Hand-over after the visit: collision sensor for small robots

The customer runs small assembly robots that sometimes drive their tools into fixtures. They need a pneumatic collision sensor between robot flange and tool: rigid in normal work, yielding in a crash, telling the robot to stop, then putting the tool back unaided and without play.

- Volume: 1,000 a year. A premium product; reliability comes before price.
- Break-away at 6.2 bar: 440 N pushed straight in, 6 N·m in tilt, 6.9 N·m in twist. The user sets it lower at the regulator, down to 1.7 bar.
- At 1.7 bar it must still hold a 1 kg tool, centre of mass 50 mm beyond the tool face, in any attitude at rest.
- Give, each taken alone: 4.5 mm inward, 11° tilt any way, 18° twist either way.
- The stop signal comes within 0.8 mm of push or 4° of tilt or twist, and lasts until the tool is back. A cut wire must also stop the robot.
- Flange to tool face: 45 mm at most. The round body stays inside the 50 mm flange; only air and signal parts may stand outside, up to 55 mm from the axis. Mass under 300 g.
- Robot flange: on a 40 mm circle, M4 threads at 60°, 150°, 240° and 330°, 4 mm dowels at 80° and 270°, seen from the tool.
- Tool: central M6 screw, two 2 mm dowels on a 10 mm circle at 105° and 300°.
- Air: dry, regulated, 4 mm tube. Signal: 10 to 30 V DC, 100 mA, three-pin M8 plug, pins 1 and 4.
- Indoor cells with dust and oil mist. Leave places for an optional spatter shield and boot.

The maker is a precision machine shop. There is no money for moulds or dies, but each unit can be set by hand on the bench.

---

**1. What has to yield, and at what load**

The tool sits on a stem that must be fixed in all six freedoms until overload, then free to sink, tilt and twist. The worst working load is full pressure with one seat carrying everything. The worst holding load is 1.7 bar with the tool held sideways.

**2. Air makes the force**

A coil spring alone gives one break-away load, and the user wants to set it at the regulator. So air does most of the work. A light spring of 24 N helps seat the stem and still pushes when the air is off.

Holes of 4.3 mm on the 40 mm circle leave 35.7 mm inside them.

- A rolling diaphragm with a 3 mm clamp land and a 2 mm fold has a mean diameter of 27.7 mm: 603 mm² × 0.62 MPa + 24 N = 398 N. That misses 440 N.
- A piston in a 30.2 mm bore, around a 4.7 mm post, has 699 mm²: 433 + 24 = 457 N. I take the piston.

At 1.7 bar it gives 119 + 24 = 143 N.

**3. Three balls in three V-grooves**

A 45° conical seat centres the stem but holds twist only by friction: 0.12 × 457 N / cos 45° × 10.7 mm = 0.8 N·m. Three balls in three V-grooves give six contacts for six freedoms, so the stem seats without play.

The 5.5 mm balls lie 10.7 mm from the axis. With 45° flanks and friction of 0.12, twist would break away at 457 N × 10.7 mm × 1.12/0.88 = 6.2 N·m, plus 0.3 N·m of rubbing under the stem: 0.4 N·m short. At friction of 0.15 the sum would be 7.0 N·m. Flanks of 55° would reach 6.9 N·m with no friction, but over 9 N·m at 0.12. So the flanks are ground at 47°: 457 N × 10.7 mm × tan(47° + 6.8°) + 0.3 N·m = 7.0 N·m. The balls press about 4 % harder on them than on 45° flanks.

I rate the twist at 18.5°, which moves the balls 10.7 × sin 18.5° × tan 47° = 3.6 mm along the axis. At 20° it would be 3.9 mm, and less of the piston's 5.1 mm stroke would be left for a tilt in the same crash.

**4. Tilt, and where it ends**

The stem first pivots on one or two balls while its far edge pushes the piston down. Without friction the levers are about 11.5 mm in the weakest direction and 15.7 mm in the strongest: 5.3 to 7.2 N·m. Friction raises this to an estimated 6.4 to 8.6 N·m.

At larger angles the stem's shoulder rocks on a ring above it. The ring must not touch while the stem is seated, or it would fight the six contacts. It is therefore threaded M20 × 0.75: turned in until it touches, then back a quarter turn, which leaves about 0.2 mm.

**5. Reading the piston from the side**

A switch behind the piston would add its own 13.6 mm with tags to a 39.8 mm stack, and 53.4 mm is too tall. I put it at the side.

A 25° ramp on the piston pushes a plunger outward: 0.64 mm of stroke gives 0.3 mm, which opens a normally closed contact. Above the ramp a full-diameter rib holds the plunger out for the rest of the stroke. The plunger enters above the piston seal's path, so it needs no pressure seal.

A notch in the rib meets a dog-point screw opposite the plunger. The screw keeps the piston in when the cover is off, and stops the notch from turning under the plunger. It stands 0.35 mm clear when the stem is seated, so it takes none of the thrust from the balls.

The switch rides in a carrier. A 10 N spring pushes the carrier in, and an M2.5 screw draws it back to set the trip point. A screw that backs off opens the contact, which is the safe way to fail.

**6. Materials and how each family is made**

At 1,000 a year without dies, the housing and the hard pieces are cut from bar.

- **Body:** 6061-T6, turned, milled and hard anodised, then honed. The hone runs out into a 30.3 mm recess at the bore's floor.
- **Piston:** 42CrMo4, turned. Its pad is induction hardened; pad and rim are ground. The 30.17 mm rim has 0.03 mm of play over 11.5 mm, so it cocks by 0.15°.
- **Cover with cam, stem, clearance ring:** O1 tool steel, turned, hardened and ground where they bear. The cam is one piece with the cover, so no joint lies between grooves and dowels.
- **Ball pins:** 100Cr6, hardened and ground, 0.004 to 0.014 mm tight in the stem. Separate pins let the balls be ground round.
- **Switch block and carrier:** milled 6061-T6 and turned C360 brass.
- **Plunger:** 420 stainless, hardened and ground.
- **Springs:** coiled wire. **Labels:** cut PET film.

**7. Bought parts, air and wires**

- Four nitrile O-rings, squeezed 18 to 25 %.
- Screws, dowels, two rubber sealing plugs, a plunger switch, an M8 plug, and an M5 swivel elbow for 4 mm tube.
- Air enters below the piston seal's lowest position. The feed hole notches the floor, so air also gets under a bottomed piston.
- Two leads run from the plug straight to a hatch, where they are soldered to the switch. No cable or hose passes the moving stem.

**8. Order of assembly**

1. Put the spring in the body. Fit the greased O-rings to the piston and push it in.
2. Hold the piston down, run the dog screw in until it touches, and back it off one turn.
3. Press the ball pins into the stem; grease it and set it on the piston.
4. Press the dowels into the cover, fit its O-ring, and tighten it with four M4 screws.
5. Set the clearance ring against the seated stem and lock it.
6. Build the switch block aside, solder the leads and close the hatch.
7. Fit the plunger, then the block with the plunger's spring in it; set the contact to open at 0.64 mm; push a rubber plug in over the adjusting screw.
8. Lacquer the dog screw, stick on the labels and fit the elbow.

In service the switch block comes off with two screws and is changed whole; the contact is then set again.

**9. Check against the brief**

| Target | Verdict |
|---|---|
| 440 N push | Met: 457 N calculated |
| 6 N·m tilt | To be tested: 5.3 N·m without friction in the weakest direction, an estimated 6.4 with it. In the strongest it may take 8.6; the customer must say whether robot and tool bear that |
| 6.9 N·m twist | To be tested: 7.0 N·m calculated at friction of 0.12, but only 5.2 N·m without friction |
| 1 kg tool at 1.7 bar | Met at rest: 9.8 N × 66.5 mm to the balls = 0.65 N·m, against 143 N × 11.5 mm = 1.6 N·m |
| 4.5 mm, 11°, 18° | Met: 5.1 mm, 13°, 18.5°, for a tool up to 30 mm wide at its face; a wider one may strike the cover in tilt |
| Signal by 0.8 mm or 4° | Push met: 0.64 mm. Twist met: sin⁻¹(0.64 / (10.7 × tan 47°)) = 3.2°, if the setting holds within 0.1 mm. Tilt to be tested: an estimated 3.4° at most |
| Signal lasts until the tool is back | Missed in the last 0.64 mm of the return, where the contact closes again; until then ramp and rib hold it open. I therefore ask the customer for a latch in the robot's stop circuit, as a condition of use to be printed in the instructions. The answer isn't in yet, so the miss stays open. The latch must work before the sensor goes into service, but still let the robot be backed off in manual mode at reduced speed, since a tool pressed into a fixture can't seat before that. It must be reset by hand only after a check that the tool is seated; that costs a visit to the cell after each crash |
| Cut wire stops the robot | Met: the contact is normally closed |
| Return unaided, without play | To be tested, at 1.7 bar too |
| 45 mm stack | Met: 39.8 mm |
| 50 mm outline | Met: 48.2 mm over the labels |
| 55 mm from the axis | Met: 48.7 mm at the block's corner, without the customer's cable and tube |
| Under 300 g | Met: 250 g nominal, about 265 g summed from the pieces |
| Flange, tool, air and signal interfaces | Met: on 40 mm, 4.3 mm holes at 60°, 150°, 240° and 330° and 4 mm dowel holes at 80° and 270°; M6, and 2 mm dowel holes on 10 mm at 105° and 300°; 4 mm tube; M8 plug, pins 1 and 4, with a switch for 30 V and 100 mA |
| Shield and boot | Met: recess with three M2.5 threads, and rim groove |
| Dust and oil mist | To be tested: without shield or boot, the gap round the stem is open |
| 1,000 a year, no moulds or dies | Met for the machined pieces, which are cut from bar |
| Premium cost level | Not costed |
| Reliability before price | Not shown: a number of crashes must be agreed, and seals, cam and switch tested to it |

Trade-offs, and points still open:

- Push, tilt and twist share one stroke, so their full ranges don't add.
- A straight pull is not sensed.
- A side force close to the tool face may delay the signal to an estimated 10.5 N·m, against the 6 N·m asked. This is open: it must be measured, and the cam or pad changed unless the customer can allow it.
- Past 13° the tilt ends steel on steel. An overrun at 2.5 times rated load may bring a ball pin near yield; this needs a test.
- The balls may bed into the flanks by about a micron at full pressure; this is an estimate to be tested.
- The elbow, as turned, dips 1.6 mm behind the rear face, outside the 50 mm flange. If the robot's wrist is in the way there, the elbow must be turned level, which brings it flush.

design.py (build123d, millimetres) builds the pieces and their assembly, and ends with product, the parts list, where each made piece names the folder of its shop programs. Its other words: bodies: what moves as one, the first standing still; joins: how the copies of a body hold; joints: a tree, each at 0 in the pose drawn; after: joints that move first; holds_by: the pair that keeps a setting, or hand, or load; stops: copies that meet at the end of a range; couples: gears, screws, belts and cables; followers: pushed along until they touch; springs: their two ends; cables: drawn only; order: each copy with the way it comes from, and how far; show: about six seconds of the product at work; stands: false if it is held, hung or bolted down; mounted: what a wall, door or bench holds; part_of: the larger machine; in_place: wound, tied or threaded where it sits; yearly: how many are made in a year; spec: the ratings, loads, sizes and flows of such a product; turn: leaves its place by turning; drives: what moves each axis; tools: tool points with their payload; tolerances: datums, sizes and fits that matter, by piece. Part 1 of 2:

FILE: design.py
"""Pneumatic collision sensor, size 48: air and a spring seat a floating stem's three balls in three V-grooves."""
from math import cos, degrees, floor, pi, radians, sin, sqrt, tan

from build123d import *


# Heights count from the rear face toward the tool. Angles count from the dog screw, anticlockwise as seen from the tool.
STROKE, TILT, TWIST, TRIP = 5.1, 13, 18.5, 0.64  # the stem's ranges, and the travel at which the contact opens
BAR, BREAK_AWAY, MOMENT, TORQUE = 6.2, 440, 6, 6.9  # N and N m at full pressure
EDGE, BURR = 0.3, 0.15  # lead-ins, and broken edges at seams and threads
PRESS, SLIP = 0.02, 0.05  # interference and play of dowels
TAP_DRILL = {2.5: 2.05, 3: 2.5, 4: 3.3, 5: 4.2, 6: 5.0}
POINT = 140  # drill points

# Body
BODY_D, BODY_H = 48, 26.8
MARK_L, MARK_DEPTH, MARK_R = 5.3, 0.3, 1  # alignment groove
DOG_Z, DOG_THREAD_D, DOG_PITCH, DOG_L, DOG_TOP = 13.8, 5, 0.8, 10, 22.7
PORT_Z, PORT_ANGLE, PORT_D, PORT_FACE, PORT_FACE_D = 5.2, 40, 5, 23.4, 9  # M5 x 0.8 air port
PORT_THREAD, PORT_DRILL = 6, 7.2  # a bottoming tap's tip, which leaves 4.4 of full thread, over a flat floor
FEED_D, FEED_SLOPE, FEED_Z, FEED_L, FEED_END = 2, 22, 2.6, 5, 0.7  # air hole below the seal's path; its end notches the floor, so air gets under a bottomed piston
BORE_D, FLOOR = 30.2, 2.2  # H6, honed after anodising
RUN_OUT_D, RUN_OUT_H, RUN_OUT_CONE = 30.3, 1, 0.2  # the hone runs out here, below the piston ring's path
MOUTH_D, MOUTH_DEPTH, MOUTH_CONE = 31.6, 4.7, 1.8
POST_D, POST_H, POST_LEAD = 4.7, 20.4, 0.8
SEAT_D, SEAT_DEPTH = 17.6, 0.6  # assist spring's counterbore
FLAT = 22.3  # axis to the switch block's face
SWITCH_Z = BODY_H / 2
GUIDE_D, POCKET_D, POCKET_DEPTH = 2.5, 7.5, 3.7  # plunger's guide and spring pocket
BOLT_R = 20  # the M4 mounting screws pass through cover and body on this circle
SCREW_ANGLES, MOUNT_ANGLES, DOWEL_ANGLES = (30, 120, 210, 300), (60, 150, 240, 330), (80, 270)
CLEAR_D, SCREW_THREAD, SCREW_DRILL = 4.3, 9.5, 11
REAR_D, REAR_ANGLES, REAR_THREAD, REAR_DRILL = 3, (105, 225, 345), 6, 7.5  # M3 threads in the robot face
DOWEL_D, DOWEL_L, DOWEL_OUT, DOWEL_DEPTH = 4, 8, 3, 5

# Piston, from its underside
PISTON_Z = FLOOR + STROKE
PISTON_D, PISTON_H, PISTON_BORE = 30.17, 12.1, 5  # the ground rim guides it, and cocks by 0.15 degrees; the bore carries the inner seal
PAD_D, PAD_FOOT_D, PAD_H, PAD_R = 15, 18.6, 1.4, 4  # hardened and ground face, on whose crowned edge the stem rocks
CORD, PISTON_RING_D, POST_RING_D, BLOCK_RING_D = 1.78, 26.7, 4.47, 12.42  # AS568 rings 023, 008 and 014
GLAND_W, GLAND_Z, GLAND_D, POST_GLAND_Z, POST_GLAND_D = 2.2, 1.4, 27.3, 9.8, 7.6
CUP_DEPTH = 8.5  # assist spring's pocket
WAIST_Z, WAIST_D, RAMP_Z, RAMP_ANGLE = 4.4, 27.6, 6, 25  # waist and switch ramp under the rib
RAMP_TOP = RAMP_Z + (PISTON_D - WAIST_D) / 2 / tan(radians(RAMP_ANGLE))
NOTCH_W = DOG_THREAD_D + 0.4  # the dog finds it within 4 degrees either way, and the thread can't bear on the rib
NOTCH_FLOOR = DOG_TOP - DOG_L - DOG_PITCH  # the dog screw is run in until it touches here, and backed off one turn
NOTCH_Z = WAIST_Z + NOTCH_W / 2  # its end stays 0.35 off the dog screw, so that all the thrust seats the stem

# Stem, from its underside
STEM_Z = PISTON_Z + PISTON_H + PAD_H
STEM_H, HEAD_D, HEAD_H, HEAD_CONE, NECK_D = 19, 14, 3, 2, 11.7
SLIT_DEPTH = 0.3  # 90 degree alignment slit
SHOULDER_D, SHOULDER_Z, SHOULDER_R, NECK_FILLET = 19.4, 5.8, 0.3, 0.6  # its flat top rocks on the clearance ring's bead through the full tilt
FOOT_H, FOOT_FLAT, FOOT_ROOT_R, BALL_SEAT = 4, 6.2, 0.5, 8.3
FOOT_SOLE, FOOT_EDGE_R = 5, 4  # axis to where the sole's three crowned edges begin
HOLLOW_D, HOLLOW_END_D, HOLLOW_DEPTH, HOLLOW_R = 9.2, 7, 5.4, 0.6  # stays clear of the post until the stem jams in the cover
TOOL_THREAD_D, TOOL_THREAD = 6, 10  # M6 tool screw
TOOL_PIN_D, TOOL_PIN_R, TOOL_PIN_DEPTH, TOOL_PIN_ANGLES = 2, 5, 2.8, (105, 300)  # for ISO 2338 dowels

# Ball pins
BALL_D, BALL_R, BALL_Z, BALL_FLAT, BALL_ANGLES = 5.5, 10.7, 2.5, 2.15, (0, 120, 240)
COLLAR_D, SHANK_D, SHANK_L = 4, 3, 3.8
SHANK_PRESS, SHANK_BAND = 0.014, 0.004  # H6/r5 to ISO 286, both ground; the hard socket bears no more
BALL_OUT = BALL_R - BALL_SEAT
COLLAR_L = BALL_OUT - sqrt(BALL_D**2 - COLLAR_D**2) / 2
BALL_FLAT_R = sqrt(BALL_D**2 / 4 - BALL_FLAT**2)

# Cover, from the joint face
COVER_H, COVER_CHAMFER, SINK_D = 5.4, 0.5, 8.6
BOOT_Z, BOOT_W, BOOT_DEPTH, BOOT_R = 1.25, 2.6, 0.7, 1  # rim groove for the optional boot
BOOT_EASE = sqrt(BOOT_R**2 - (BOOT_R - BOOT_DEPTH) ** 2)
RECESS_D, RECESS_DEPTH, LOBE_D = 29.6, 0.5, 5  # seat of the optional spatter shield
RECESS_Z = COVER_H - RECESS_DEPTH
SHIELD_R, SHIELD_ANGLES, SHIELD_D, SHIELD_THREAD, SHIELD_DRILL = 14, (45, 165, 285), 2.5, 4, 5  # M2.5
CAM_H, CAM_D, CAM_ROOT_D, CAM_ROOT_H, CAM_CONE, CAM_BORE = 6.6, 29.6, 31, 2.4, 1.6, 20
FLANK, VEE_ROOT_R = 47, 1.5  # slope and root of the V-grooves
VEE_APEX = STEM_Z + BALL_Z - BODY_H + BALL_D / 2 / cos(radians(FLANK))  # each ball touches both flanks
COVER_RING_D, COVER_CORD, COVER_GLAND_W, COVER_GLAND_DEPTH = 32, 1, 1.5, 0.75  # the groove runs round the cam's root

# Clearance ring, from its underside
RING_D, RING_PITCH, RING_SUNK = 20, 0.75, 0.6
RING_BORE, RING_FLARE_D = 15.2, 18.2  # neck and head stay clear through the full tilt
BEAD_R, BEAD_RELIEF = 2, 18  # the nose: a ground bead, and outside it a cone that is steeper than the tilt
BEAD_D = RING_BORE + 2 * EDGE
BEAD_END = (BEAD_D / 2 + BEAD_R * sin(radians(BEAD_RELIEF)), BEAD_R * (1 - cos(radians(BEAD_RELIEF))))
RING_LEAD_D = 19  # the thread's chamfer starts here
RING_LEAD_H = BEAD_END[1] + (RING_LEAD_D / 2 - BEAD_END[0]) * tan(radians(BEAD_RELIEF))
RING_GAP = 0.2  # with the cover on, it is turned in until it touches the stem's shoulder, and back a quarter turn
RING_Z = STEM_Z + SHOULDER_Z + RING_GAP - BODY_H
RING_H = RECESS_Z - RING_SUNK - RING_Z
RING_THREAD_Z = 0.6  # the cover's thread runs out into the cam's bore here, above the tilted shoulder
KEY_D, KEY_R, KEY_DEPTH, KEY_ANGLES = 1.5, 8.3, 2.8, (60, 240)  # pin spanner notches

# Switch block: z runs outward from the body's flat, x toward the tool, y toward the plug
BLOCK_L, BLOCK_H, BLOCK_W, BLOCK_STEP, BLOCK_SIDE = 25, 26, 17.6, 6, 14
BLOCK_END_R, BLOCK_SIDE_R = 5, 3
BLOCK_HOLE_X, BLOCK_HOLE_Y = 9.8, 4
BLOCK_SCREWS = [(k * BLOCK_HOLE_X, k * BLOCK_HOLE_Y) for k in (1, -1)]
BLOCK_PINS = [(x, -y) for x, y in BLOCK_SCREWS]
BLOCK_CLEAR_D, SLOT_W, SLOT_FLOOR = 3.4, 6.4, 16
BLOCK_THREAD, BLOCK_DRILLS = 5.8, (8, 6.6)  # 4.8 of full thread; one hole opens into the body's mouth, the other stays blind beside the cylinder
PIN_D, PIN_L, PIN_IN, PIN_DEPTH = 3, 8, 5, 4
BLOCK_GLAND_D, BLOCK_GLAND_W, BLOCK_GLAND_DEPTH = 16, 2.3, 1.4
WELL_D, WELL_DEPTH = 9, 18.8  # the carrier's bore
ADJUST_D, ADJUST_PITCH, ADJUST_L, ADJUST_X, ADJUST_CLEAR_D, ADJUST_WELL_D = 2.5, 0.45, 5, -2.3, 2.7, 4.8
ADJUST_Z = 20.4  # the adjusting screw's head bears here and draws the carrier outward; unscrewing it shortens the travel
NEST_X, NEST_D, NEST_Z = 2.6, 3.3, 23.2  # pocket of the carrier's spring
HATCH_X, HATCH_Z, HATCH_D = -2.4, 12.9, 8  # the plug's leads are soldered to the switch through this hole in the plain side
PLUG_X, PLUG_Z, PLUG_HOLE_D, PLUG_SEAT, WIRE_WAY_D, WIRE_WAY = -5.4, 11.7, 6, 6, 5.7, 15.5

# Springs: wire, outside diameter, active coils and free length
ASSIST_WIRE, ASSIST_D, ASSIST_COILS, ASSIST_FREE, ASSIST_FORCE = 1.3, 17, 3, 23.8, 24
ASSIST_L = PISTON_Z + CUP_DEPTH - FLOOR + SEAT_DEPTH
RETURN_WIRE, RETURN_D, RETURN_COILS, RETURN_FREE, RETURN_L = 0.55, 7.1, 8, 19.6, 9
BIAS_WIRE, BIAS_D, BIAS_COILS, BIAS_FREE = 0.45, 3, 5, 6.7  # 10 N on the carrier, against 5 N from plunger spring and switch

# Plunger, switch and carrier, in the block's directions
NOSE_D, PLUNGER_L, PLUNGER_HEAD_D, PLUNGER_HEAD_H, SPIGOT_D, SPIGOT_H = 2.46, 5, 7, 1, 5.6, 0.8
NOSE_R = NOSE_D / 2
TIP_R = WAIST_D / 2 + (SWITCH_Z - PISTON_Z - RAMP_Z) * tan(radians(RAMP_ANGLE)) + NOSE_R / cos(radians(RAMP_ANGLE)) - NOSE_R
LIFT = PISTON_D / 2 - TIP_R  # up the ramp and onto the rib
PLUNGER_Z = TIP_R - FLAT
RETURN_Z = PLUNGER_Z + PLUNGER_L + PLUNGER_HEAD_H
BUTTON_Z = RETURN_Z + SPIGOT_H
BUTTON_D, BUTTON_L, BUTTON_OUT, BUTTON_TRAVEL = 2, 4, 1.6, 1.5
PRETRAVEL = round(TRIP * tan(radians(RAMP_ANGLE)), 1)  # the button's way until the contact opens
SWITCH_D, SWITCH_PITCH, SWITCH_L = 5, 0.5, 11.6
TAG_D, TAG_L, TAG_X = 0.8, 2, 1.1  # the switch's two solder tags
CARRIER_D, CARRIER_L, CARRIER_CUP_D, CARRIER_CUP = 8.94, 15.4, 7.4, 3.6
CARRIER_Z = RETURN_Z + RETURN_L - CARRIER_CUP
CARRIER_END = CARRIER_Z + CARRIER_L
RELIEF_D, RELIEF_L = 8.7, 1.5  # the carrier's end clears what the reamer leaves at the bore's floor
BACK_GAP = WELL_DEPTH - CARRIER_END
BIAS_L = NEST_Z - CARRIER_END
WINDOW_Z, WINDOW_L, WINDOW_X = 8.6, 3.4, 2.6
WIRE_D = 0.6
BROWN_WAY = [(TAG_X, -TAG_D / 2, 13.2), (-1.1, -1.3, 13.6), (-3.8, -0.5, 13.7), (-5.2, 2.6, 13.5)]
BLACK_WAY = [(-TAG_X - TAG_D / 2, 0, 12.6), (-3.6, 0.2, 12.5), (-6.2, 1.9, 12), (-7, 4.4, 11.7)]

# M8 x 1 plug to IEC 61076-2-104, three pins
PLUG_NECK_D, PLUG_NECK_L, PLUG_THREAD_D, PLUG_THREAD_L, PLUG_L, PLUG_BORE = 7, 3.7, 8, 2.9, 8.3, 5.8
PLUG_SHANK_D, PLUG_SHANK_L, INSERT_D, INSERT_TOP = 6.05, 5, 5, 2
CONTACT_D, CONTACT_R, CONTACT_TOP, CONTACT_TAIL, CONTACT_ANGLES = 1, 1.7, 6.5, 7, (-90, 180, 90)  # brown, black, blue

# Screws
SCREW_D, SCREW_L, SCREW_HEAD_D, SCREW_RIM, SCREW_KEY, SCREW_SOCKET = 4, 12, 8, 0.3, 2.5, 1.8  # DIN 7991
SCREW_HEAD_H = SCREW_RIM + (SCREW_HEAD_D - SCREW_D) / 2
SCREW_Z = COVER_H + SCREW_RIM - (SINK_D - SCREW_HEAD_D) / 2
DOG_D, DOG_POINT, DOG_KEY, DOG_SOCKET = 3.5, 2.5, 2.5, 3  # ISO 4028
BLOCK_SCREW_D, BLOCK_SCREW_L = 3, 20
CAP_HEADS = {2.5: (4.5, 2), 3: (5.5, 2.5)}  # ISO 4762: head and key

# Rubber plugs over the adjusting screw and in the hatch; their heads lie flush
BUNG_RIM, BUNG_HEAD_H, BUNG_PLAY, BUNG_OVERSIZE, STOPPER_L, HATCH_PLUG_L = 0.6, 0.7, 0.2, 1.1, 1.2, 2.5
STOPPER_SEAT_D, HATCH_SEAT_D = (hole + 2 * BUNG_RIM + BUNG_PLAY for hole in (ADJUST_WELL_D, HATCH_D))

# Dab of cam grease in the stem's bore, from its middle
DAB_D, DAB_UNDER = 4.96, 0.8

# Lacquer over the dog screw
LACQUER_H, LACQUER_FLOOR, LACQUER_DISH_D, LACQUER_RIM_D = 1.1, 0.4, 3.4, 4.6

# Push-in elbow, M5 to 4 mm tube, from the port's face
GASKET_D, GASKET_H, HEX_AF, HEX_H = 7.8, 1, 8, 3.3
HEX_TOP = GASKET_H + HEX_H
SWIVEL_D, ELBOW_H, ELBOW_D, ELBOW_L, ELBOW_TURN = 8.4, 14.4, 10.4, 14.2, 26
TUBE_D, COLLET_L, RELEASE_D, RELEASE_GAP, RELEASE_H, RELEASE_MOUTH_R = 4.2, 1.2, 10, 0.6, 1, 0.8
STUD_L, AIR_D, SLEEVE_D, BARB, BARB_L, COLLET_D, COLLET_IN = 3.5, 2.5, 6, 0.3, 1.5, 8, 3

# Labels, blank: length round the body, width and corner radius; then the angle and height of each one's middle
FILM = 0.1
PRESSURE_LABEL, WARNING_LABEL = (25.4, 12.7, 1.5), (32, 19, 1.5)
NUMBER_LABEL, NAME_LABEL = (17, 5, 2), (20, 5, 2.4)
LABELS = {"Pressure label-1": (45, 18.5), "Warning label-1": (-105, 16.7), "Number label-1": (-41, 9.8), "Number label-2": (-85, 4), "Name label-1": (-34.5, 3.4)}

UP = (Align.CENTER, Align.CENTER, Align.MIN)
DOWN = (Align.CENTER, Align.CENTER, Align.MAX)


def polar(r, angle):
    return r * cos(radians(angle)), r * sin(radians(angle))


def around(r, angles, z=0):
    return [(*polar(r, a), z) for a in angles]


def radial(r, angle, z):
    """A place on the side, with its z pointing away from the axis and its x toward the tool."""
    return Rot(0, 0, angle + 180) * Pos(-r, 0, z) * Rot(0, -90, 0)


def point_length(d):
    return d / 2 / tan(radians(POINT / 2))


def drilled(d, depth, thread_d=None, thread=0, lead=0, flat=False):
    """What a drill, and a tap or a chamfer mill after it, take out below z = 0."""
    top = (thread_d or d) / 2
    steps = [(top, -thread), (d / 2, -thread)] if thread else []
    mouth = [(top + lead, 0), (top, -lead)] if lead else [(top, 0)]
    with BuildPart(mode=Mode.PRIVATE) as hole:
        with BuildSketch(Plane.XZ):
            Polygon((0, 0), (0, -depth - (0 if flat else point_length(d))), (d / 2, -depth), *steps[::-1], *mouth[::-1], align=None)
        revolve(axis=Axis.Z)
    return hole.part


def tapped(d, thread, depth, flat=False):
    return drilled(TAP_DRILL[d], depth, d, thread, BURR, flat)


def circles(part, r, z):
    """The round edges of that radius about the axis at that height."""
    return [e for e in part.edges().filter_by(GeomType.CIRCLE) if abs(e.radius - r) < 1e-4 and (e.arc_center - Vector(0, 0, z)).length < 1e-4]


SIDE = radial(FLAT, 180, SWITCH_Z)
PORT = radial(PORT_FACE, PORT_ANGLE, PORT_Z)
FEED = radial(BORE_D / 2, PORT_ANGLE, FEED_Z) * Rot(0, FEED_SLOPE, 0)
BODY_PROFILE = [
    (0, 0), (BODY_D / 2 - EDGE, 0), (BODY_D / 2, EDGE), (BODY_D / 2, BODY_H),
    (MOUTH_D / 2 + EDGE, BODY_H), (MOUTH_D / 2, BODY_H - EDGE), (MOUTH_D / 2, BODY_H - MOUTH_DEPTH),
    (BORE_D / 2, BODY_H - MOUTH_DEPTH - MOUTH_CONE), (BORE_D / 2, FLOOR + RUN_OUT_H + RUN_OUT_CONE),
    (RUN_OUT_D / 2, FLOOR + RUN_OUT_H), (RUN_OUT_D / 2, FLOOR),
    (SEAT_D / 2, FLOOR), (SEAT_D / 2, FLOOR - SEAT_DEPTH), (POST_D / 2, FLOOR - SEAT_DEPTH),
    (POST_D / 2, POST_H - POST_LEAD), (POST_D / 2 - POST_LEAD * tan(radians(30)), POST_H), (0, POST_H),
]


def make_body():
    with BuildPart() as body:
        with BuildSketch(Plane.XZ):
            Polygon(*BODY_PROFILE, align=None)
        revolve(axis=Axis.Z)
        # Cover face
        with Locations(*around(BOLT_R, SCREW_ANGLES, BODY_H)):
            add(tapped(SCREW_D, SCREW_THREAD, SCREW_DRILL), mode=Mode.SUBTRACT)
        with Locations(*around(BOLT_R, MOUNT_ANGLES, BODY_H)):
            Hole(CLEAR_D / 2)
        with Locations(*around(BOLT_R, DOWEL_ANGLES, BODY_H)):
            add(drilled(DOWEL_D + SLIP, DOWEL_DEPTH, lead=EDGE), mode=Mode.SUBTRACT)
        # Robot face: dowel holes and threads
        with Locations(*[Pos(p) * Rot(180, 0, 0) for p in around(BOLT_R, DOWEL_ANGLES)]):
            add(drilled(DOWEL_D, DOWEL_DEPTH, lead=EDGE), mode=Mode.SUBTRACT)
        with Locations(*[Pos(p) * Rot(180, 0, 0) for p in around(BOLT_R, REAR_ANGLES)]):
            add(tapped(REAR_D, REAR_THREAD, REAR_DRILL), mode=Mode.SUBTRACT)
        # Flat for the switch block
        with Locations(SIDE):
            Box(2 * BODY_H, BODY_D, BODY_D / 2, align=UP, mode=Mode.SUBTRACT)
            CounterSinkHole(POCKET_D / 2, POCKET_D / 2 + EDGE, POCKET_DEPTH, counter_sink_angle=90)
            with Locations((0, 0, -POCKET_DEPTH)):
                add(drilled(GUIDE_D, FLAT - POCKET_DEPTH - WAIST_D / 2, lead=EDGE), mode=Mode.SUBTRACT)
            for place, depth in zip(BLOCK_SCREWS, BLOCK_DRILLS):
                with Locations(place):
                    add(tapped(BLOCK_SCREW_D, BLOCK_THREAD, depth, flat=True), mode=Mode.SUBTRACT)
            with Locations(*BLOCK_PINS):
                add(drilled(PIN_D + SLIP, PIN_DEPTH, lead=EDGE), mode=Mode.SUBTRACT)
        # Dog screw's thread and the alignment groove
        with Locations(radial(BODY_D / 2, 0, DOG_Z)):
            Cylinder(DOG_THREAD_D / 2, (BODY_D - WAIST_D) / 2, align=DOWN, mode=Mode.SUBTRACT)
        with Locations((BODY_D / 2 + MARK_R - MARK_DEPTH, 0, BODY_H)):
            Cylinder(MARK_R, MARK_L, align=DOWN, mode=Mode.SUBTRACT)
        # Air port
        with Locations(PORT):
            Cylinder(PORT_FACE_D / 2, BODY_D / 2 - FLAT, align=UP, mode=Mode.SUBTRACT)
            add(tapped(PORT_D, PORT_THREAD, PORT_DRILL, flat=True), mode=Mode.SUBTRACT)
        with Locations(FEED * Pos(0, 0, FEED_L)):
            add(drilled(FEED_D, FEED_L + FEED_END), mode=Mode.SUBTRACT)
    return body.part


PISTON_PROFILE = [
    (SEAT_D / 2 + EDGE, 0), (PISTON_D / 2 - EDGE, 0), (PISTON_D / 2, EDGE),
    (PISTON_D / 2, GLAND_Z), (GLAND_D / 2, GLAND_Z), (GLAND_D / 2, GLAND_Z + GLAND_W), (PISTON_D / 2, GLAND_Z + GLAND_W),
    (PISTON_D / 2, WAIST_Z), (WAIST_D / 2, WAIST_Z), (WAIST_D / 2, RAMP_Z), (PISTON_D / 2, RAMP_TOP),
    (PISTON_D / 2, PISTON_H - EDGE), (PISTON_D / 2 - EDGE, PISTON_H), (PAD_FOOT_D / 2, PISTON_H), (PAD_D / 2, PISTON_H + PAD_H),
    (PISTON_BORE / 2 + EDGE, PISTON_H + PAD_H), (PISTON_BORE / 2, PISTON_H + PAD_H - EDGE),
    (PISTON_BORE / 2, POST_GLAND_Z + GLAND_W), (POST_GLAND_D / 2, POST_GLAND_Z + GLAND_W), (POST_GLAND_D / 2, POST_GLAND_Z), (PISTON_BORE / 2, POST_GLAND_Z),
    (PISTON_BORE / 2, CUP_DEPTH + EDGE), (PISTON_BORE / 2 + EDGE, CUP_DEPTH), (SEAT_D / 2, CUP_DEPTH), (SEAT_D / 2, EDGE),
]


def make_piston():
    with BuildPart() as piston:
        with BuildSketch(Plane.XZ):
            Polygon(*PISTON_PROFILE, align=None)
        revolve(axis=Axis.Z)
        fillet(circles(piston, PAD_D / 2, PISTON_H + PAD_H), PAD_R)
        # Notch in the rib for the dog screw
        with BuildSketch(Plane.YZ.offset(NOTCH_FLOOR)):
            with Locations((0, NOTCH_Z + PISTON_H / 2)):
                SlotCenterToCenter(PISTON_H, NOTCH_W, rotation=90)
        extrude(amount=PISTON_D, mode=Mode.SUBTRACT)
    return piston.part


def make_stem():
    head = STEM_H - HEAD_H
    with BuildPart() as stem:
        with BuildSketch(Plane.XZ):
            Polygon(
                (HOLLOW_D / 2 + BURR, 0), (SHOULDER_D / 2, 0), (SHOULDER_D / 2, SHOULDER_Z), (NECK_D / 2, SHOULDER_Z),
                (NECK_D / 2, head - HEAD_CONE), (HEAD_D / 2, head), (HEAD_D / 2, STEM_H - EDGE), (HEAD_D / 2 - EDGE, STEM_H),
                (TOOL_THREAD_D / 2 + EDGE, STEM_H), (TOOL_THREAD_D / 2, STEM_H - EDGE),
                (TOOL_THREAD_D / 2, STEM_H - TOOL_THREAD), (TAP_DRILL[TOOL_THREAD_D] / 2, STEM_H - TOOL_THREAD),
                (TAP_DRILL[TOOL_THREAD_D] / 2, HOLLOW_DEPTH), (HOLLOW_END_D / 2, HOLLOW_DEPTH), (HOLLOW_D / 2, BURR), align=None)
        revolve(axis=Axis.Z)
        fillet(circles(stem, SHOULDER_D / 2, SHOULDER_Z), SHOULDER_R)
        fillet(circles(stem, NECK_D / 2, SHOULDER_Z), NECK_FILLET)
        fillet(circles(stem, HOLLOW_END_D / 2, HOLLOW_DEPTH), HOLLOW_R)
        # Three-sided foot with crowned edges, and a seat and a hole for a ball pin at each corner
        for angle in BALL_ANGLES:
            with BuildSketch(Plane.XZ.rotated((0, 0, angle))):
                with Locations((-FOOT_SOLE, 0)):
                    Rectangle(FOOT_EDGE_R, FOOT_H / 2, align=(Align.MAX, Align.CENTER))
                    Circle(FOOT_EDGE_R, align=(Align.CENTER, Align.MIN), mode=Mode.SUBTRACT)
                with Locations((-2 * FOOT_FLAT, 0)):
                    RectangleRounded(2 * FOOT_FLAT, 2 * FOOT_H, FOOT_ROOT_R)
            extrude(amount=SHOULDER_D / 2, both=True, mode=Mode.SUBTRACT)
        with Locations(*[radial(BALL_SEAT, a, BALL_Z) for a in BALL_ANGLES]):
            Box(2 * SHOULDER_Z, SHOULDER_D, FOOT_FLAT, align=UP, mode=Mode.SUBTRACT)
            add(drilled(SHANK_D, BALL_SEAT - HOLLOW_D / 4, lead=EDGE), mode=Mode.SUBTRACT)
        # Tool face: dowel holes and the alignment slit
        with Locations(*around(TOOL_PIN_R, TOOL_PIN_ANGLES, STEM_H)):
            add(drilled(TOOL_PIN_D, TOOL_PIN_DEPTH, lead=BURR), mode=Mode.SUBTRACT)
        with Locations((HEAD_D / 2, 0, STEM_H)):
            Box(SLIT_DEPTH * sqrt(2), SLIT_DEPTH * sqrt(2), HEAD_H + HEAD_CONE, rotation=(0, 0, 45), align=DOWN, mode=Mode.SUBTRACT)
    return stem.part


def make_ball_pin():
    shank = (SHANK_D + SHANK_PRESS) / 2
    with BuildPart() as pin:
        with BuildSketch(Plane.XZ):
            with BuildLine():
                Polyline((BALL_FLAT_R, BALL_OUT + BALL_FLAT), (0, BALL_OUT + BALL_FLAT), (0, -SHANK_L), (shank - EDGE, -SHANK_L),
                         (shank, EDGE - SHANK_L), (shank, 0), (COLLAR_D / 2, 0), (COLLAR_D / 2, COLLAR_L))
                ThreePointArc((COLLAR_D / 2, COLLAR_L), (BALL_D / 2, BALL_OUT), (BALL_FLAT_R, BALL_OUT + BALL_FLAT))
            make_face()
        revolve(axis=Axis.Z)
    return pin.part


COVER_PROFILE = [
    (CAM_BORE / 2, -CAM_H), (CAM_D / 2, -CAM_H), (CAM_D / 2, -CAM_ROOT_H - CAM_CONE), (CAM_ROOT_D / 2, -CAM_ROOT_H), (CAM_ROOT_D / 2, 0),
    (BODY_D / 2 - BURR, 0), (BODY_D / 2, BURR), (BODY_D / 2, COVER_H - COVER_CHAMFER), (BODY_D / 2 - COVER_CHAMFER, COVER_H),
    (RECESS_D / 2 + BURR, COVER_H), (RECESS_D / 2, COVER_H - BURR), (RECESS_D / 2, RECESS_Z),
    (RING_D / 2 + COVER_CHAMFER, RECESS_Z), (RING_D / 2, RECESS_Z - COVER_CHAMFER),
    (RING_D / 2, RING_THREAD_Z), (CAM_BORE / 2, RING_THREAD_Z),
]


def make_cover():
    half = (CAM_H + 1) / tan(radians(FLANK))
    with BuildPart() as cover:
        with BuildSketch(Plane.XZ):
            Polygon(*COVER_PROFILE, align=None)
            with Locations((BODY_D / 2 - BOOT_DEPTH + 2 * BOOT_R, BOOT_Z + BOOT_W / 2)):
                RectangleRounded(4 * BOOT_R, BOOT_W + 2 * (BOOT_R - BOOT_EASE), BOOT_R, mode=Mode.SUBTRACT)
            with Locations((CAM_ROOT_D / 2, 0)):
                Rectangle(COVER_GLAND_W, COVER_GLAND_DEPTH, align=Align.MIN, mode=Mode.SUBTRACT)
        revolve(axis=Axis.Z)
        # Cam: three V-grooves with round roots
        for angle in BALL_ANGLES:
            with BuildSketch(Plane.YZ.rotated((0, 0, angle))) as vee:
                Polygon((0, VEE_APEX), (-half, VEE_APEX - CAM_H - 1), (half, VEE_APEX - CAM_H - 1), align=None)
                fillet(vee.vertices().sort_by(Axis.Y)[-1], VEE_ROOT_R)
            extrude(amount=BOLT_R, mode=Mode.SUBTRACT)
        # Cover screws, mounting screws and dowels
        with Locations(*around(BOLT_R, SCREW_ANGLES + MOUNT_ANGLES, COVER_H)):
            CounterSinkHole(CLEAR_D / 2, SINK_D / 2, counter_sink_angle=90)
        with Locations(*around(BOLT_R, DOWEL_ANGLES, COVER_H)):
            CounterSinkHole((DOWEL_D - PRESS) / 2, DOWEL_D / 2 + EDGE, counter_sink_angle=90)
        # Seats and threads for the optional spatter shield
        with Locations(*around(SHIELD_R, SHIELD_ANGLES, COVER_H)):
            add(drilled(LOBE_D, RECESS_DEPTH, lead=BURR, flat=True), mode=Mode.SUBTRACT)
        with Locations(*around(SHIELD_R, SHIELD_ANGLES, RECESS_Z)):
            add(tapped(SHIELD_D, SHIELD_THREAD, SHIELD_DRILL), mode=Mode.SUBTRACT)
        # Alignment groove
        with Locations(radial(SHIELD_R, 0, COVER_H)):
            Box(SLIT_DEPTH * sqrt(2), SLIT_DEPTH * sqrt(2), BODY_D / 2, rotation=(0, 0, 45), align=UP, mode=Mode.SUBTRACT)
    return cover.part


def make_clearance_ring():
    with BuildPart() as ring:
        with BuildSketch(Plane.XZ):
            with BuildLine():
                RadiusArc((RING_BORE / 2, EDGE), (BEAD_D / 2, 0), -EDGE)
                RadiusArc((BEAD_D / 2, 0), BEAD_END, -BEAD_R)
                Polyline(BEAD_END, (RING_LEAD_D / 2, RING_LEAD_H), (RING_D / 2, RING_LEAD_H + (RING_D - RING_LEAD_D) / 2),
                         (RING_D / 2, RING_H), (RING_FLARE_D / 2, RING_H), (RING_BORE / 2, EDGE))
            make_face()
        revolve(axis=Axis.Z)
        with Locations(*around(KEY_R, KEY_ANGLES, RING_H)):
            Cylinder(KEY_D / 2, KEY_DEPTH, align=DOWN, mode=Mode.SUBTRACT)
    return ring.part


PLUG = Pos(PLUG_X, BLOCK_SIDE, PLUG_Z) * Rot(-90, 0, 0)
HATCH = Pos(HATCH_X, -BLOCK_W / 2, HATCH_Z) * Rot(90, 0, 0)


def make_switch_block():
    with BuildPart() as block:
        with BuildSketch(Plane.XZ.offset(BLOCK_W / 2)) as side:
            Rectangle(BLOCK_H, BLOCK_L, align=(Align.CENTER, Align.MIN))
            fillet(side.vertices().group_by(Axis.Y)[-1], BLOCK_END_R)
        extrude(amount=-BLOCK_W / 2 - BLOCK_SIDE)
        fillet(block.faces().sort_by(Axis.Y)[-1].edges().filter_by(lambda e: e.center().Z > 1), BLOCK_SIDE_R)
        with Locations((0, BLOCK_W / 2, 0)):
            Box(BLOCK_H, BLOCK_SIDE, BLOCK_STEP, align=(Align.CENTER, Align.MIN, Align.MIN), mode=Mode.SUBTRACT)
        # Screw holes, with open seats for the heads
        with BuildSketch(Plane.XY.offset(SLOT_FLOOR)):
            with Locations(*[(2 * x, y) for x, y in BLOCK_SCREWS]):
                SlotCenterToCenter(2 * BLOCK_HOLE_X, SLOT_W)
        extrude(amount=BLOCK_L, mode=Mode.SUBTRACT)
        with Locations(*BLOCK_SCREWS):
            Cylinder(BLOCK_CLEAR_D / 2, SLOT_FLOOR, align=UP, mode=Mode.SUBTRACT)
        # Face toward the body: seal groove, dowel holes and the carrier's bore
        with BuildSketch():
            Circle(BLOCK_GLAND_D / 2)
            Circle(BLOCK_GLAND_D / 2 - BLOCK_GLAND_W, mode=Mode.SUBTRACT)
        extrude(amount=BLOCK_GLAND_DEPTH, mode=Mode.SUBTRACT)
        with Locations(*[Pos(x, y) * Rot(180, 0, 0) for x, y in BLOCK_PINS]):
            add(drilled(PIN_D - PRESS, PIN_IN + 1, lead=EDGE), mode=Mode.SUBTRACT)
        Cylinder(WELL_D / 2, WELL_DEPTH, align=UP, mode=Mode.SUBTRACT)
        chamfer(circles(block, WELL_D / 2, 0), EDGE)
        with Locations((NEST_X, 0)):
            Cylinder(NEST_D / 2, NEST_Z, align=UP, mode=Mode.SUBTRACT)
        # Outer end: seats of the adjusting screw and its stopper
        with Locations((ADJUST_X, 0, BLOCK_L)):
            CounterBoreHole(ADJUST_CLEAR_D / 2, ADJUST_WELL_D / 2, BLOCK_L - ADJUST_Z, BLOCK_L - WELL_DEPTH)
            Cylinder(STOPPER_SEAT_D / 2, BUNG_HEAD_H, align=DOWN, mode=Mode.SUBTRACT)
        # Plug's seat, and a straight way for its leads to the hatch
        with Locations(PLUG):
            CounterSinkHole(PLUG_HOLE_D / 2, PLUG_HOLE_D / 2 + EDGE, PLUG_SEAT, counter_sink_angle=90)
            Cylinder(WIRE_WAY_D / 2, WIRE_WAY, align=DOWN, mode=Mode.SUBTRACT)
        with Locations(HATCH):
            CounterBoreHole(HATCH_D / 2, HATCH_SEAT_D / 2, BUNG_HEAD_H, BLOCK_W / 2)
    return block.part


def make_switch_carrier():
    with BuildPart() as carrier:
        Cylinder(CARRIER_D / 2, CARRIER_L - RELIEF_L, align=UP)
        Cylinder(RELIEF_D / 2, CARRIER_L, align=UP)
        chamfer(circles(carrier, RELIEF_D / 2, CARRIER_L), EDGE)
        Cylinder(CARRIER_CUP_D / 2, CARRIER_CUP, align=UP, mode=Mode.SUBTRACT)
        chamfer(circles(carrier, CARRIER_CUP_D / 2, 0), EDGE)
        Cylinder(SWITCH_D / 2, WINDOW_Z, align=UP, mode=Mode.SUBTRACT)
        # Window for the leads
        with Locations((WINDOW_X, 0, WINDOW_Z)):
            Box(CARRIER_D, CARRIER_D, WINDOW_L, align=(Align.MAX, Align.CENTER, Align.MIN), mode=Mode.SUBTRACT)
        with Locations((ADJUST_X, 0, CARRIER_L)):
            Cylinder(ADJUST_D / 2, CARRIER_L - WINDOW_Z - WINDOW_L, align=DOWN, mode=Mode.SUBTRACT)
    return carrier.part


def make_plunger():
    with BuildPart() as plunger:
        with Locations((0, 0, NOSE_R)):
            Sphere(NOSE_R)
            Cylinder(NOSE_R, PLUNGER_L - NOSE_R, align=UP)
        with Locations((0, 0, PLUNGER_L)):
            Cylinder(PLUNGER_HEAD_D / 2, PLUNGER_HEAD_H, align=UP)
            Cylinder(SPIGOT_D / 2, PLUNGER_HEAD_H + SPIGOT_H, align=UP)
        chamfer(circles(plunger, SPIGOT_D / 2, PLUNGER_L + PLUNGER_HEAD_H + SPIGOT_H), EDGE)
    return plunger.part


def coil(d, wire, length):
    with BuildPart() as spring:
        with BuildSketch():
            Circle(d / 2)
            Circle(d / 2 - wire, mode=Mode.SUBTRACT)
        extrude(amount=length)
    return spring.part


def make_assist_spring():
    return coil(ASSIST_D, ASSIST_WIRE, ASSIST_L)


def make_plunger_spring():
    return coil(RETURN_D, RETURN_WIRE, RETURN_L)


def make_carrier_spring():
    return coil(BIAS_D, BIAS_WIRE, BIAS_L)


def label(length, width, corner):
    """Film that lies round the body, centred on x; its print is left off."""
    wrap = degrees(2 * length / (BODY_D + FILM))
    with BuildPart() as film:
        with BuildSketch(Plane.XZ.rotated((0, 0, -wrap / 2))):
            with Locations(((BODY_D + FILM) / 2, 0)):
                Rectangle(FILM, width)
        revolve(axis=Axis.Z, revolution_arc=wrap)
        # Round corners at both ends
        for end in (1, -1):
            with BuildSketch(Plane(radial(BODY_D / 2, end * wrap * (0.5 - corner / length), 0))):
                with Locations((0, -end * corner)):
                    Rectangle(2 * width, 2 * corner)
                RectangleRounded(width, 2 * corner + 0.01, corner, mode=Mode.SUBTRACT)
            extrude(amount=1, both=True, mode=Mode.SUBTRACT)
    return film.part


def make_pressure_label():
    return label(*PRESSURE_LABEL)


def make_warning_label():
    return label(*WARNING_LABEL)


def make_number_label():
    return label(*NUMBER_LABEL)


def make_name_label():
    return label(*NAME_LABEL)


# Bought parts
def o_ring(bore, cord):
    # Drawn as sold; in its groove each ring is squeezed 18 to 25 %
    with BuildPart() as ring:
        Torus((bore + cord) / 2, cord / 2)
    return ring.part


def dowel(d, length):
    with BuildPart() as pin:
        Cylinder(d / 2, length, align=UP)
        chamfer(pin.edges().filter_by(GeomType.CIRCLE), d / 10)
    return pin.part


def cap_screw(d, length):
    head_d, key = CAP_HEADS[d]
    with BuildPart() as screw:
        Cylinder(head_d / 2, d, align=UP)
        Cylinder(d / 2, length, align=DOWN)
        chamfer(circles(screw, head_d / 2, d) + circles(screw, d / 2, -length), d / 10)
        with BuildSketch(Plane.XY.offset(d)):
            RegularPolygon(key / 2, 6, major_radius=False)
        extrude(amount=-0.55 * d, mode=Mode.SUBTRACT)
    return screw.part


def make_cover_screw():
    with BuildPart() as screw:
        with BuildSketch(Plane.XZ):
            Polygon((0, 0), (0, -SCREW_L), (SCREW_D / 2 - EDGE, -SCREW_L), (SCREW_D / 2, EDGE - SCREW_L), (SCREW_D / 2, -SCREW_HEAD_H),
                    (SCREW_HEAD_D / 2, -SCREW_RIM), (SCREW_HEAD_D / 2, 0), align=None)
        revolve(axis=Axis.Z)
        with BuildSketch():
            RegularPolygon(SCREW_KEY / 2, 6, major_radius=False)
        extrude(amount=-SCREW_SOCKET, mode=Mode.SUBTRACT)
    return screw.part


def make_dog_screw():
    with BuildPart() as screw:
        Cylinder(DOG_THREAD_D / 2, DOG_L - DOG_POINT, align=DOWN)
        chamfer(circles(screw, DOG_THREAD_D / 2, DOG_POINT - DOG_L), EDGE)
        Cylinder(DOG_D / 2, DOG_L, align=DOWN)
        with BuildSketch():
            RegularPolygon(DOG_KEY / 2, 6, major_radius=False)
        extrude(amount=-DOG_SOCKET, mode=Mode.SUBTRACT)
    return screw.part


def make_tamper_seal():
    with BuildPart() as seal:
        Cylinder(DOG_THREAD_D / 2, LACQUER_H, align=UP)
        with Locations((0, 0, LACQUER_FLOOR)):
            Cone(LACQUER_DISH_D / 2, LACQUER_RIM_D / 2, LACQUER_H - LACQUER_FLOOR, align=UP, mode=Mode.SUBTRACT)
    return seal.part


def make_cam_grease():
    with BuildPart() as dab:
        Sphere(DAB_D / 2)
        split(bisect_by=Plane.XY.offset(-DAB_UNDER))
    return dab.part


def bung(hole, length):
    """A rubber plug for that hole, from the top of its head."""
    r = round(BUNG_OVERSIZE * hole, 1) / 2
    with BuildPart() as plug:
        Cylinder(hole / 2 + BUNG_RIM, BUNG_HEAD_H, align=DOWN)
        Cylinder(r, BUNG_HEAD_H + length, align=DOWN)
        chamfer(circles(plug, r, -BUNG_HEAD_H - length), EDGE)
    return plug.part


def make_stopper():
    return bung(ADJUST_WELL_D, STOPPER_L)


def make_hatch_plug():
    return bung(HATCH_D, HATCH_PLUG_L)


def make_switch():
    with BuildPart() as switch:
        Cylinder(SWITCH_D / 2, SWITCH_L, align=UP)
        chamfer(circles(switch, SWITCH_D / 2, 0), EDGE)
        Cylinder(BUTTON_D / 2 + 0.02, BUTTON_L - BUTTON_OUT + BUTTON_TRAVEL, align=UP, mode=Mode.SUBTRACT)
        with Locations((TAG_X, 0, SWITCH_L), (-TAG_X, 0, SWITCH_L)):
            Cylinder(TAG_D / 2, TAG_L, align=UP)
    return switch.part


def make_switch_button():
    with BuildPart() as button:
        Cylinder(BUTTON_D / 2, BUTTON_L, align=UP)
        fillet(circles(button, BUTTON_D / 2, 0), BUTTON_D / 4)
    return button.part


def make_plug_shell():
    # The shank's knurl and the M8 x 1 thread for the cable's nut are drawn plain
    shank = PLUG_SHANK_D / 2
    with BuildPart() as shell:
        with BuildSketch(Plane.XZ):
            Polygon((INSERT_D / 2, -PLUG_SHANK_L), (shank - EDGE, -PLUG_SHANK_L), (shank, EDGE - PLUG_SHANK_L), (shank, 0), (PLUG_NECK_D / 2, 0),
                    (PLUG_NECK_D / 2, PLUG_NECK_L), (PLUG_THREAD_D / 2, PLUG_NECK_L), (PLUG_THREAD_D / 2, PLUG_NECK_L + PLUG_THREAD_L),
                    (PLUG_NECK_D / 2, PLUG_NECK_L + PLUG_THREAD_L + (PLUG_THREAD_D - PLUG_NECK_D) / 2), (PLUG_NECK_D / 2 - EDGE, PLUG_L), (PLUG_BORE / 2, PLUG_L),
                    (PLUG_BORE / 2, INSERT_TOP), (INSERT_D / 2, INSERT_TOP), align=None)
        revolve(axis=Axis.Z)
    return shell.part


def make_plug_insert():
    with BuildPart() as insert:
        with Locations((0, 0, INSERT_TOP)):
            Cylinder(INSERT_D / 2, INSERT_TOP + PLUG_SHANK_L, align=DOWN)
        with Locations(*around(CONTACT_R, CONTACT_ANGLES)):
            Hole(CONTACT_D / 2)
    return insert.part


def make_plug_contact():
    with BuildPart() as contact:
        with Locations((0, 0, CONTACT_TOP)):
            Cylinder(CONTACT_D / 2, CONTACT_TOP + CONTACT_TAIL, align=DOWN)
        fillet(circles(contact, CONTACT_D / 2, CONTACT_TOP), 0.4)
    return contact.part


SOCKET = Pos(0, 0, ELBOW_H) * Rot(90, 0, 0)


def make_elbow_stud():
    with BuildPart() as stud:
        with BuildSketch(Plane.XY.offset(GASKET_H)):
            RegularPolygon(HEX_AF / 2, 6, major_radius=False)
        extrude(amount=HEX_H)
        with BuildSketch(Plane.XZ):
            Polygon((0, GASKET_H), (GASKET_D / 2, GASKET_H), (ELBOW_D / 2, GASKET_H + 2 * EDGE), (ELBOW_D / 2, HEX_TOP - 2 * EDGE),
                    (GASKET_D / 2, HEX_TOP), (0, HEX_TOP), align=None)
        revolve(axis=Axis.Z, mode=Mode.INTERSECT)
        Cylinder(GASKET_D / 2, GASKET_H, align=UP)
        Cylinder(PORT_D / 2, STUD_L, align=DOWN)
        Cylinder(SLEEVE_D / 2, 2 * HEX_TOP, align=UP)
        with Locations((0, 0, 2 * HEX_TOP)):
            Cone(SLEEVE_D / 2 + BARB, SLEEVE_D / 2, BARB_L, align=DOWN)
        Hole(AIR_D / 2)
    return stud.part


def make_elbow_body():
    with BuildPart() as elbow:
        with Locations((0, 0, HEX_TOP)):
            Cylinder(SWIVEL_D / 2, ELBOW_H - HEX_TOP, align=UP)
        with Locations(SOCKET * Pos(0, 0, ELBOW_L)):
            Cylinder(ELBOW_D / 2, ELBOW_L + ELBOW_D / 2, align=DOWN)
        fillet(elbow.faces().sort_by(Axis.Y)[-1].edges(), 0.5)
        Cylinder(SLEEVE_D / 2, 2 * HEX_TOP, align=UP, mode=Mode.SUBTRACT)
        with Locations((0, 0, 2 * HEX_TOP)):
            Cone(SLEEVE_D / 2 + BARB, SLEEVE_D / 2, BARB_L, align=DOWN, mode=Mode.SUBTRACT)
        Cylinder(AIR_D / 2, ELBOW_H, align=UP, mode=Mode.SUBTRACT)
        with Locations(SOCKET * Pos(0, 0, ELBOW_L)):
            Cylinder(TUBE_D / 2, ELBOW_L + TUBE_D / 2, align=DOWN, mode=Mode.SUBTRACT)
            Cylinder(COLLET_D / 2, COLLET_IN + BARB_L, align=DOWN, mode=Mode.SUBTRACT)
    return elbow.part


def make_elbow_collet():
    with BuildPart() as collet:
        Cylinder(ELBOW_D / 2, COLLET_L, align=UP)
        fillet(circles(collet, ELBOW_D / 2, COLLET_L), EDGE)
        Cylinder((COLLET_D + PRESS) / 2, COLLET_IN, align=DOWN)
        Hole(SLEEVE_D / 2)
    return collet.part


def make_elbow_release():
    top = COLLET_L + RELEASE_GAP + RELEASE_H
    with BuildPart() as release:
        with Locations((0, 0, -COLLET_IN)):
            Cone(SLEEVE_D / 2, SLEEVE_D / 2 + BARB, BARB_L, align=DOWN)
        with Locations((0, 0, top)):
            Cylinder(SLEEVE_D / 2, top + COLLET_IN, align=DOWN)
            Cylinder(RELEASE_D / 2, RELEASE_H, align=DOWN)
        Hole(TUBE_D / 2)
        fillet(circles(release, RELEASE_D / 2, top), EDGE)
        fillet(circles(release, TUBE_D / 2, top), RELEASE_MOUTH_R)
    return release.part

AXIS_Z = FLAT + BLOCK_L
POSE = Pos(0, 0, AXIS_Z) * Rot(0, -90, 0)
ON_PISTON, ON_STEM, ON_COVER = (POSE * Pos(0, 0, z) for z in (PISTON_Z, STEM_Z, BODY_H))
ON_BLOCK = POSE * SIDE
ON_PLUG = ON_BLOCK * PLUG
ON_ELBOW = POSE * PORT * Rot(0, 0, 180 - ELBOW_TURN)
ON_SOCKET = ON_ELBOW * SOCKET * Pos(0, 0, ELBOW_L)
ON_DOG = POSE * radial(DOG_TOP, 0, DOG_Z)
ON_LABEL = {name: POSE * Rot(0, 0, angle) * Pos(0, 0, z) for name, (angle, z) in LABELS.items()}

if __name__ == "__main__":
    ball_pin, cover_screw, number_label, contact = make_ball_pin(), make_cover_screw(), make_number_label(), make_plug_contact()
    cover_dowel, block_dowel, block_screw = dowel(DOWEL_D, DOWEL_L), dowel(PIN_D, PIN_L), cap_screw(BLOCK_SCREW_D, BLOCK_SCREW_L)
    assembly = Compound(children=[
        POSE * make_body(),  # Body-1
        POSE * Pos(0, 0, FLOOR - SEAT_DEPTH) * make_assist_spring(),  # Assist spring-1
        ON_PISTON * make_piston(),  # Piston-1
        ON_PISTON * Pos(0, 0, GLAND_Z + GLAND_W / 2) * o_ring(PISTON_RING_D, CORD),  # Piston ring-1
        ON_PISTON * Pos(0, 0, POST_GLAND_Z + GLAND_W / 2) * o_ring(POST_RING_D, CORD),  # Post ring-1
        ON_DOG * make_dog_screw(),  # Dog screw-1
        ON_DOG * make_tamper_seal(),  # Tamper seal-1
        ON_STEM * make_stem(),  # Stem-1
        *[ON_STEM * radial(BALL_SEAT, a, BALL_Z) * ball_pin for a in BALL_ANGLES],  # Ball pin
        ON_STEM * Pos(0, 0, SHOULDER_Z) * make_cam_grease(),  # Cam grease-1
        ON_COVER * make_cover(),  # Cover-1
        ON_COVER * Pos(0, 0, RING_Z) * make_clearance_ring(),  # Clearance ring-1
        ON_COVER * Pos(0, 0, COVER_GLAND_DEPTH / 2) * o_ring(COVER_RING_D, COVER_CORD),  # Cover ring-1
        *[ON_COVER * Pos(p) * cover_dowel for p in around(BOLT_R, DOWEL_ANGLES, -DOWEL_OUT)],  # Cover dowel
        *[ON_COVER * Pos(p) * cover_screw for p in around(BOLT_R, SCREW_ANGLES, SCREW_Z)],  # Cover screw
        ON_BLOCK * Pos(0, 0, PLUNGER_Z) * make_plunger(),  # Plunger-1
        ON_BLOCK * Pos(0, 0, RETURN_Z) * make_plunger_spring(),  # Plunger spring-1
        ON_BLOCK * make_switch_block(),  # Switch block-1
        ON_BLOCK * Pos(0, 0, CARRIER_Z) * make_switch_carrier(),  # Switch carrier-1
        ON_BLOCK * Pos(0, 0, BUTTON_Z + BUTTON_OUT) * make_switch(),  # Switch-1
        ON_BLOCK * Pos(0, 0, BUTTON_Z) * make_switch_button(),  # Switch button-1
        ON_BLOCK * Pos(NEST_X, 0, CARRIER_END) * make_carrier_spring(),  # Carrier spring-1
        ON_BLOCK * Pos(ADJUST_X, 0, ADJUST_Z) * cap_screw(ADJUST_D, ADJUST_L),  # Adjusting screw-1
        ON_BLOCK * Pos(ADJUST_X, 0, BLOCK_L) * make_stopper(),  # Stopper-1
        ON_BLOCK * HATCH * make_hatch_plug(),  # Hatch plug-1
        ON_BLOCK * Pos(0, 0, BLOCK_GLAND_DEPTH / 2) * o_ring(BLOCK_RING_D, CORD),  # Block ring-1
        *[ON_BLOCK * Pos(x, y, PIN_IN - PIN_L) * block_dowel for x, y in BLOCK_PINS],  # Block dowel
        *[ON_BLOCK * Pos(x, y, SLOT_FLOOR) * block_screw for x, y in BLOCK_SCREWS],  # Block screw
        ON_PLUG * make_plug_shell(),  # Plug shell-1
        ON_PLUG * make_plug_insert(),  # Plug insert-1
        *[ON_PLUG * Pos(p) * contact for p in around(CONTACT_R, CONTACT_ANGLES)],  # Plug contact
        POSE * PORT * make_elbow_stud(),  # Elbow stud-1
        ON_ELBOW * make_elbow_body(),  # Elbow body-1
        ON_SOCKET * make_elbow_collet(),  # Elbow collet-1
        ON_SOCKET * make_elbow_release(),  # Elbow release-1
        ON_LABEL["Pressure label-1"] * make_pressure_label(),  # Pressure label-1
        ON_LABEL["Warning label-1"] * make_warning_label(),  # Warning label-1
        ON_LABEL["Number label-1"] * number_label,  # Number label-1
        ON_LABEL["Number label-2"] * number_label,  # Number label-2
        ON_LABEL["Name label-1"] * make_name_label(),  # Name label-1
    ])


def at(place, x=0, y=0, z=0):
    """A point of that place, in the product's frame."""
    return [round(v, 3) for v in (place * Pos(x, y, z)).position]


def way(place, x=0, y=0, z=1):
    return [round(v, 4) for v in (place * Pos(x, y, z)).position - place.position]


def made(folder, material, finish, **more):
    return {"folder": folder, "material": material, "finish": finish, **more}


def thread(male, d, pitch, z0, z1):
    return {"male": male, "d": d, "pitch": pitch, "from": [0, 0, z0], "to": [0, 0, z1]}


def copies(name, count):
    return [f"{name}-{k + 1}" for k in range(count)]


def lead(finish, contact, points):
    """A wire from one of the switch's tags, through the carrier's window, to a contact's solder cup."""
    cup = at(ON_PLUG, *polar(CONTACT_R, CONTACT_ANGLES[contact]), -CONTACT_TAIL)
    return {"d": WIRE_D, "finish": finish, "through": [
        ["carrier", at(ON_BLOCK, *points[0])], *[["housing", at(ON_BLOCK, *p)] for p in points[1:]], ["housing", cup, way(ON_PLUG)]]}


THRUST = round(BAR / 10 * pi / 4 * (BORE_D**2 - POST_D**2)) + ASSIST_FORCE  # air and spring together
CLIMB = floor(10 * BALL_R * sin(radians(TWIST)) * tan(radians(FLANK))) / 10  # how far full twist pushes the stem in
SINK = round((BALL_R + 1) * sin(radians(TILT)), 1)  # far enough in for full tilt about PIVOT, whichever way it goes
TO_TOOL, TO_ROBOT, OUTWARD, INWARD = way(POSE), way(POSE, z=-1), way(ON_BLOCK), way(ON_BLOCK, z=-1)
SWITCH = f"precision plunger switch M5x0.5, normally closed, 30 V DC 100 mA, opens at {PRETRAVEL} mm of its {BUTTON_TRAVEL} mm"
M8_PLUG = "M8 three-pin male connector, press-in with a knurled shank, 30 V DC 3 A"
ELBOW = "push-in swivel elbow fitting, M5 to 4 mm tube, 10 bar"
PIVOT = at(ON_STEM, z=SHOULDER_Z)

product = {
    "name": "Pneumatic collision sensor, size 48",
    "yearly": 1000,
    "pieces": {
        "Body": made("body", "aluminium 6061-T6", "#5c564e anodised aluminium"),
        "Piston": made("piston", "alloy steel 42CrMo4", "blackened steel"),
        "Stem": made("stem", "tool steel O1", "blackened steel"),
        "Ball pin": made("ball_pin", "bearing steel 100Cr6", "polished steel"),
        "Cover": made("cover", "tool steel O1", "blackened steel", threads=[thread(False, RING_D, RING_PITCH, RING_THREAD_Z, RECESS_Z)]),
        "Clearance ring": made("clearance_ring", "tool steel O1", "blackened steel", threads=[thread(True, RING_D, RING_PITCH, RING_LEAD_H, RING_H)]),
        "Switch block": made("switch_block", "aluminium 6061-T6", "#55565c anodised aluminium"),
        "Switch carrier": made("switch_carrier", "brass C360", "brass"),
        "Plunger": made("plunger", "stainless steel 420", "stainless steel"),
        "Assist spring": made("assist_spring", "spring steel", "steel"),
        "Plunger spring": made("plunger_spring", "stainless steel 304", "stainless steel"),
        "Carrier spring": made("carrier_spring", "spring steel", "steel"),
        "Pressure label": made("pressure_label", "PET", "white plastic", flexible=True),
        "Warning label": made("warning_label", "PET", "white plastic", flexible=True),
        "Number label": made("number_label", "PET", "white plastic", flexible=True),
        "Name label": made("name_label", "PET", "#0b3558 plastic", flexible=True),
        "Piston ring": {"bought": "ORING 26.7x1.78", "material": "rubber NBR"},
        "Post ring": {"bought": "ORING 4.47x1.78", "material": "rubber NBR"},
        "Cover ring": {"bought": "ORING 32x1", "material": "rubber NBR"},
        "Block ring": {"bought": "ORING 12.42x1.78", "material": "rubber NBR"},
        "Stopper": {"bought": f"push-in sealing plug for a {ADJUST_WELL_D} mm hole", "material": "rubber NBR", "finish": "black rubber", "grams": 0.05},
        "Hatch plug": {"bought": f"push-in sealing plug for an {HATCH_D} mm hole", "material": "rubber NBR", "finish": "black rubber", "grams": 0.2},
        "Cam grease": {"bought": "molybdenum disulphide joint grease", "material": "grease", "finish": "dark grey plastic", "grams": 0.05},
        "Cover dowel": {"bought": "ISO2338 4x8"},
        "Block dowel": {"bought": "ISO2338 3x8"},
        "Cover screw": {"bought": "DIN 7991 M4x12 countersunk socket screw", "material": "steel", "finish": "#14618c paint", "grams": 1.3,
                        "threads": [thread(True, SCREW_D, 0.7, -SCREW_HEAD_H, -SCREW_L)]},
        "Block screw": {"bought": "ISO4762 M3x20", "finish": "#14618c paint"},
        "Adjusting screw": {"bought": "socket cap screw ISO 4762 M2.5x5 with a nylon locking patch to DIN 267-28", "material": "steel", "finish": "blackened steel", "grams": 0.45,
                            "threads": [thread(True, ADJUST_D, ADJUST_PITCH, 0, -ADJUST_L)]},
        "Dog screw": {"bought": "ISO 4028 M5x10 dog-point set screw", "material": "steel", "finish": "blackened steel", "grams": 1.2,
                      "threads": [thread(True, DOG_THREAD_D, DOG_PITCH, 0, DOG_POINT - DOG_L)]},
        "Tamper seal": {"bought": "tamper-evident sealing lacquer", "material": "resin", "finish": "#0d5c9c plastic", "grams": 0.02},
        "Switch": {"bought": SWITCH, "material": "stainless steel", "finish": "stainless steel", "grams": 1.5, "threads": [thread(True, SWITCH_D, SWITCH_PITCH, 0, SWITCH_L)]},
        "Switch button": {"bought": SWITCH, "material": "stainless steel", "finish": "stainless steel", "grams": 0.1},
        "Plug shell": {"bought": M8_PLUG, "material": "brass", "finish": "nickel", "grams": 1.7},
        "Plug insert": {"bought": M8_PLUG, "material": "PA6", "finish": "grey plastic", "grams": 0.2},
        "Plug contact": {"bought": M8_PLUG, "material": "brass", "finish": "gold", "grams": 0.1},
        "Elbow stud": {"bought": ELBOW, "material": "brass", "finish": "nickel", "grams": 2.8, "threads": [thread(True, PORT_D, 0.8, 0, -STUD_L)]},
        "Elbow body": {"bought": ELBOW, "material": "PBT", "finish": "#d9dcd6 plastic", "grams": 2},
        "Elbow collet": {"bought": ELBOW, "material": "stainless steel", "finish": "stainless steel", "grams": 0.5},
        "Elbow release": {"bought": ELBOW, "material": "acetal (POM)", "finish": "#dcdad2 plastic", "grams": 0.2},
    },
    "bodies": {
        "housing": ["Body-1"],
        "piston": ["Piston-1", "Piston ring-1", "Post ring-1"],
        "float": ["Cam grease-1"],
        "stem": ["Stem-1", *copies("Ball pin", 3)],
        "plunger": ["Plunger-1"],
        "adjuster": ["Adjusting screw-1"],
        "carrier": ["Switch carrier-1", "Switch-1"],
        "button": ["Switch button-1"],
    },
    "joins": [
        *[[pin, "Stem-1", "press"] for pin in copies("Ball pin", 3)],
        *[[pin, "Cover-1", "press"] for pin in copies("Cover dowel", 2)],
        *[[pin, "Switch block-1", "press"] for pin in copies("Block dowel", 2)],
        ["Stopper-1", "Switch block-1", "press"],
        ["Hatch plug-1", "Switch block-1", "press"],
        ["Plug shell-1", "Switch block-1", "press"],  # the knurl takes the coupling nut's 0.4 N m, and sealant closes its flutes
        # Plug and elbow come joined; their inner catches aren't drawn, and the elbow's swivel and release sleeve stand still
        ["Plug insert-1", "Plug shell-1", "press"],
        *[[contact, "Plug insert-1", "press"] for contact in copies("Plug contact", 3)],
        ["Elbow collet-1", "Elbow body-1", "press"],
        ["Dog screw-1", "Body-1", "glue"],
        ["Clearance ring-1", "Cover-1", "glue"],  # high strength: about 20 N m, against under 1 N m from the stem's rubbing
        ["Switch-1", "Switch carrier-1", "glue"],
        ["Tamper seal-1", "Dog screw-1", "glue"],  # lacquer that dries in the hole's mouth
        *[[film, "Body-1", "glue"] for film in LABELS],  # self-adhesive
    ],
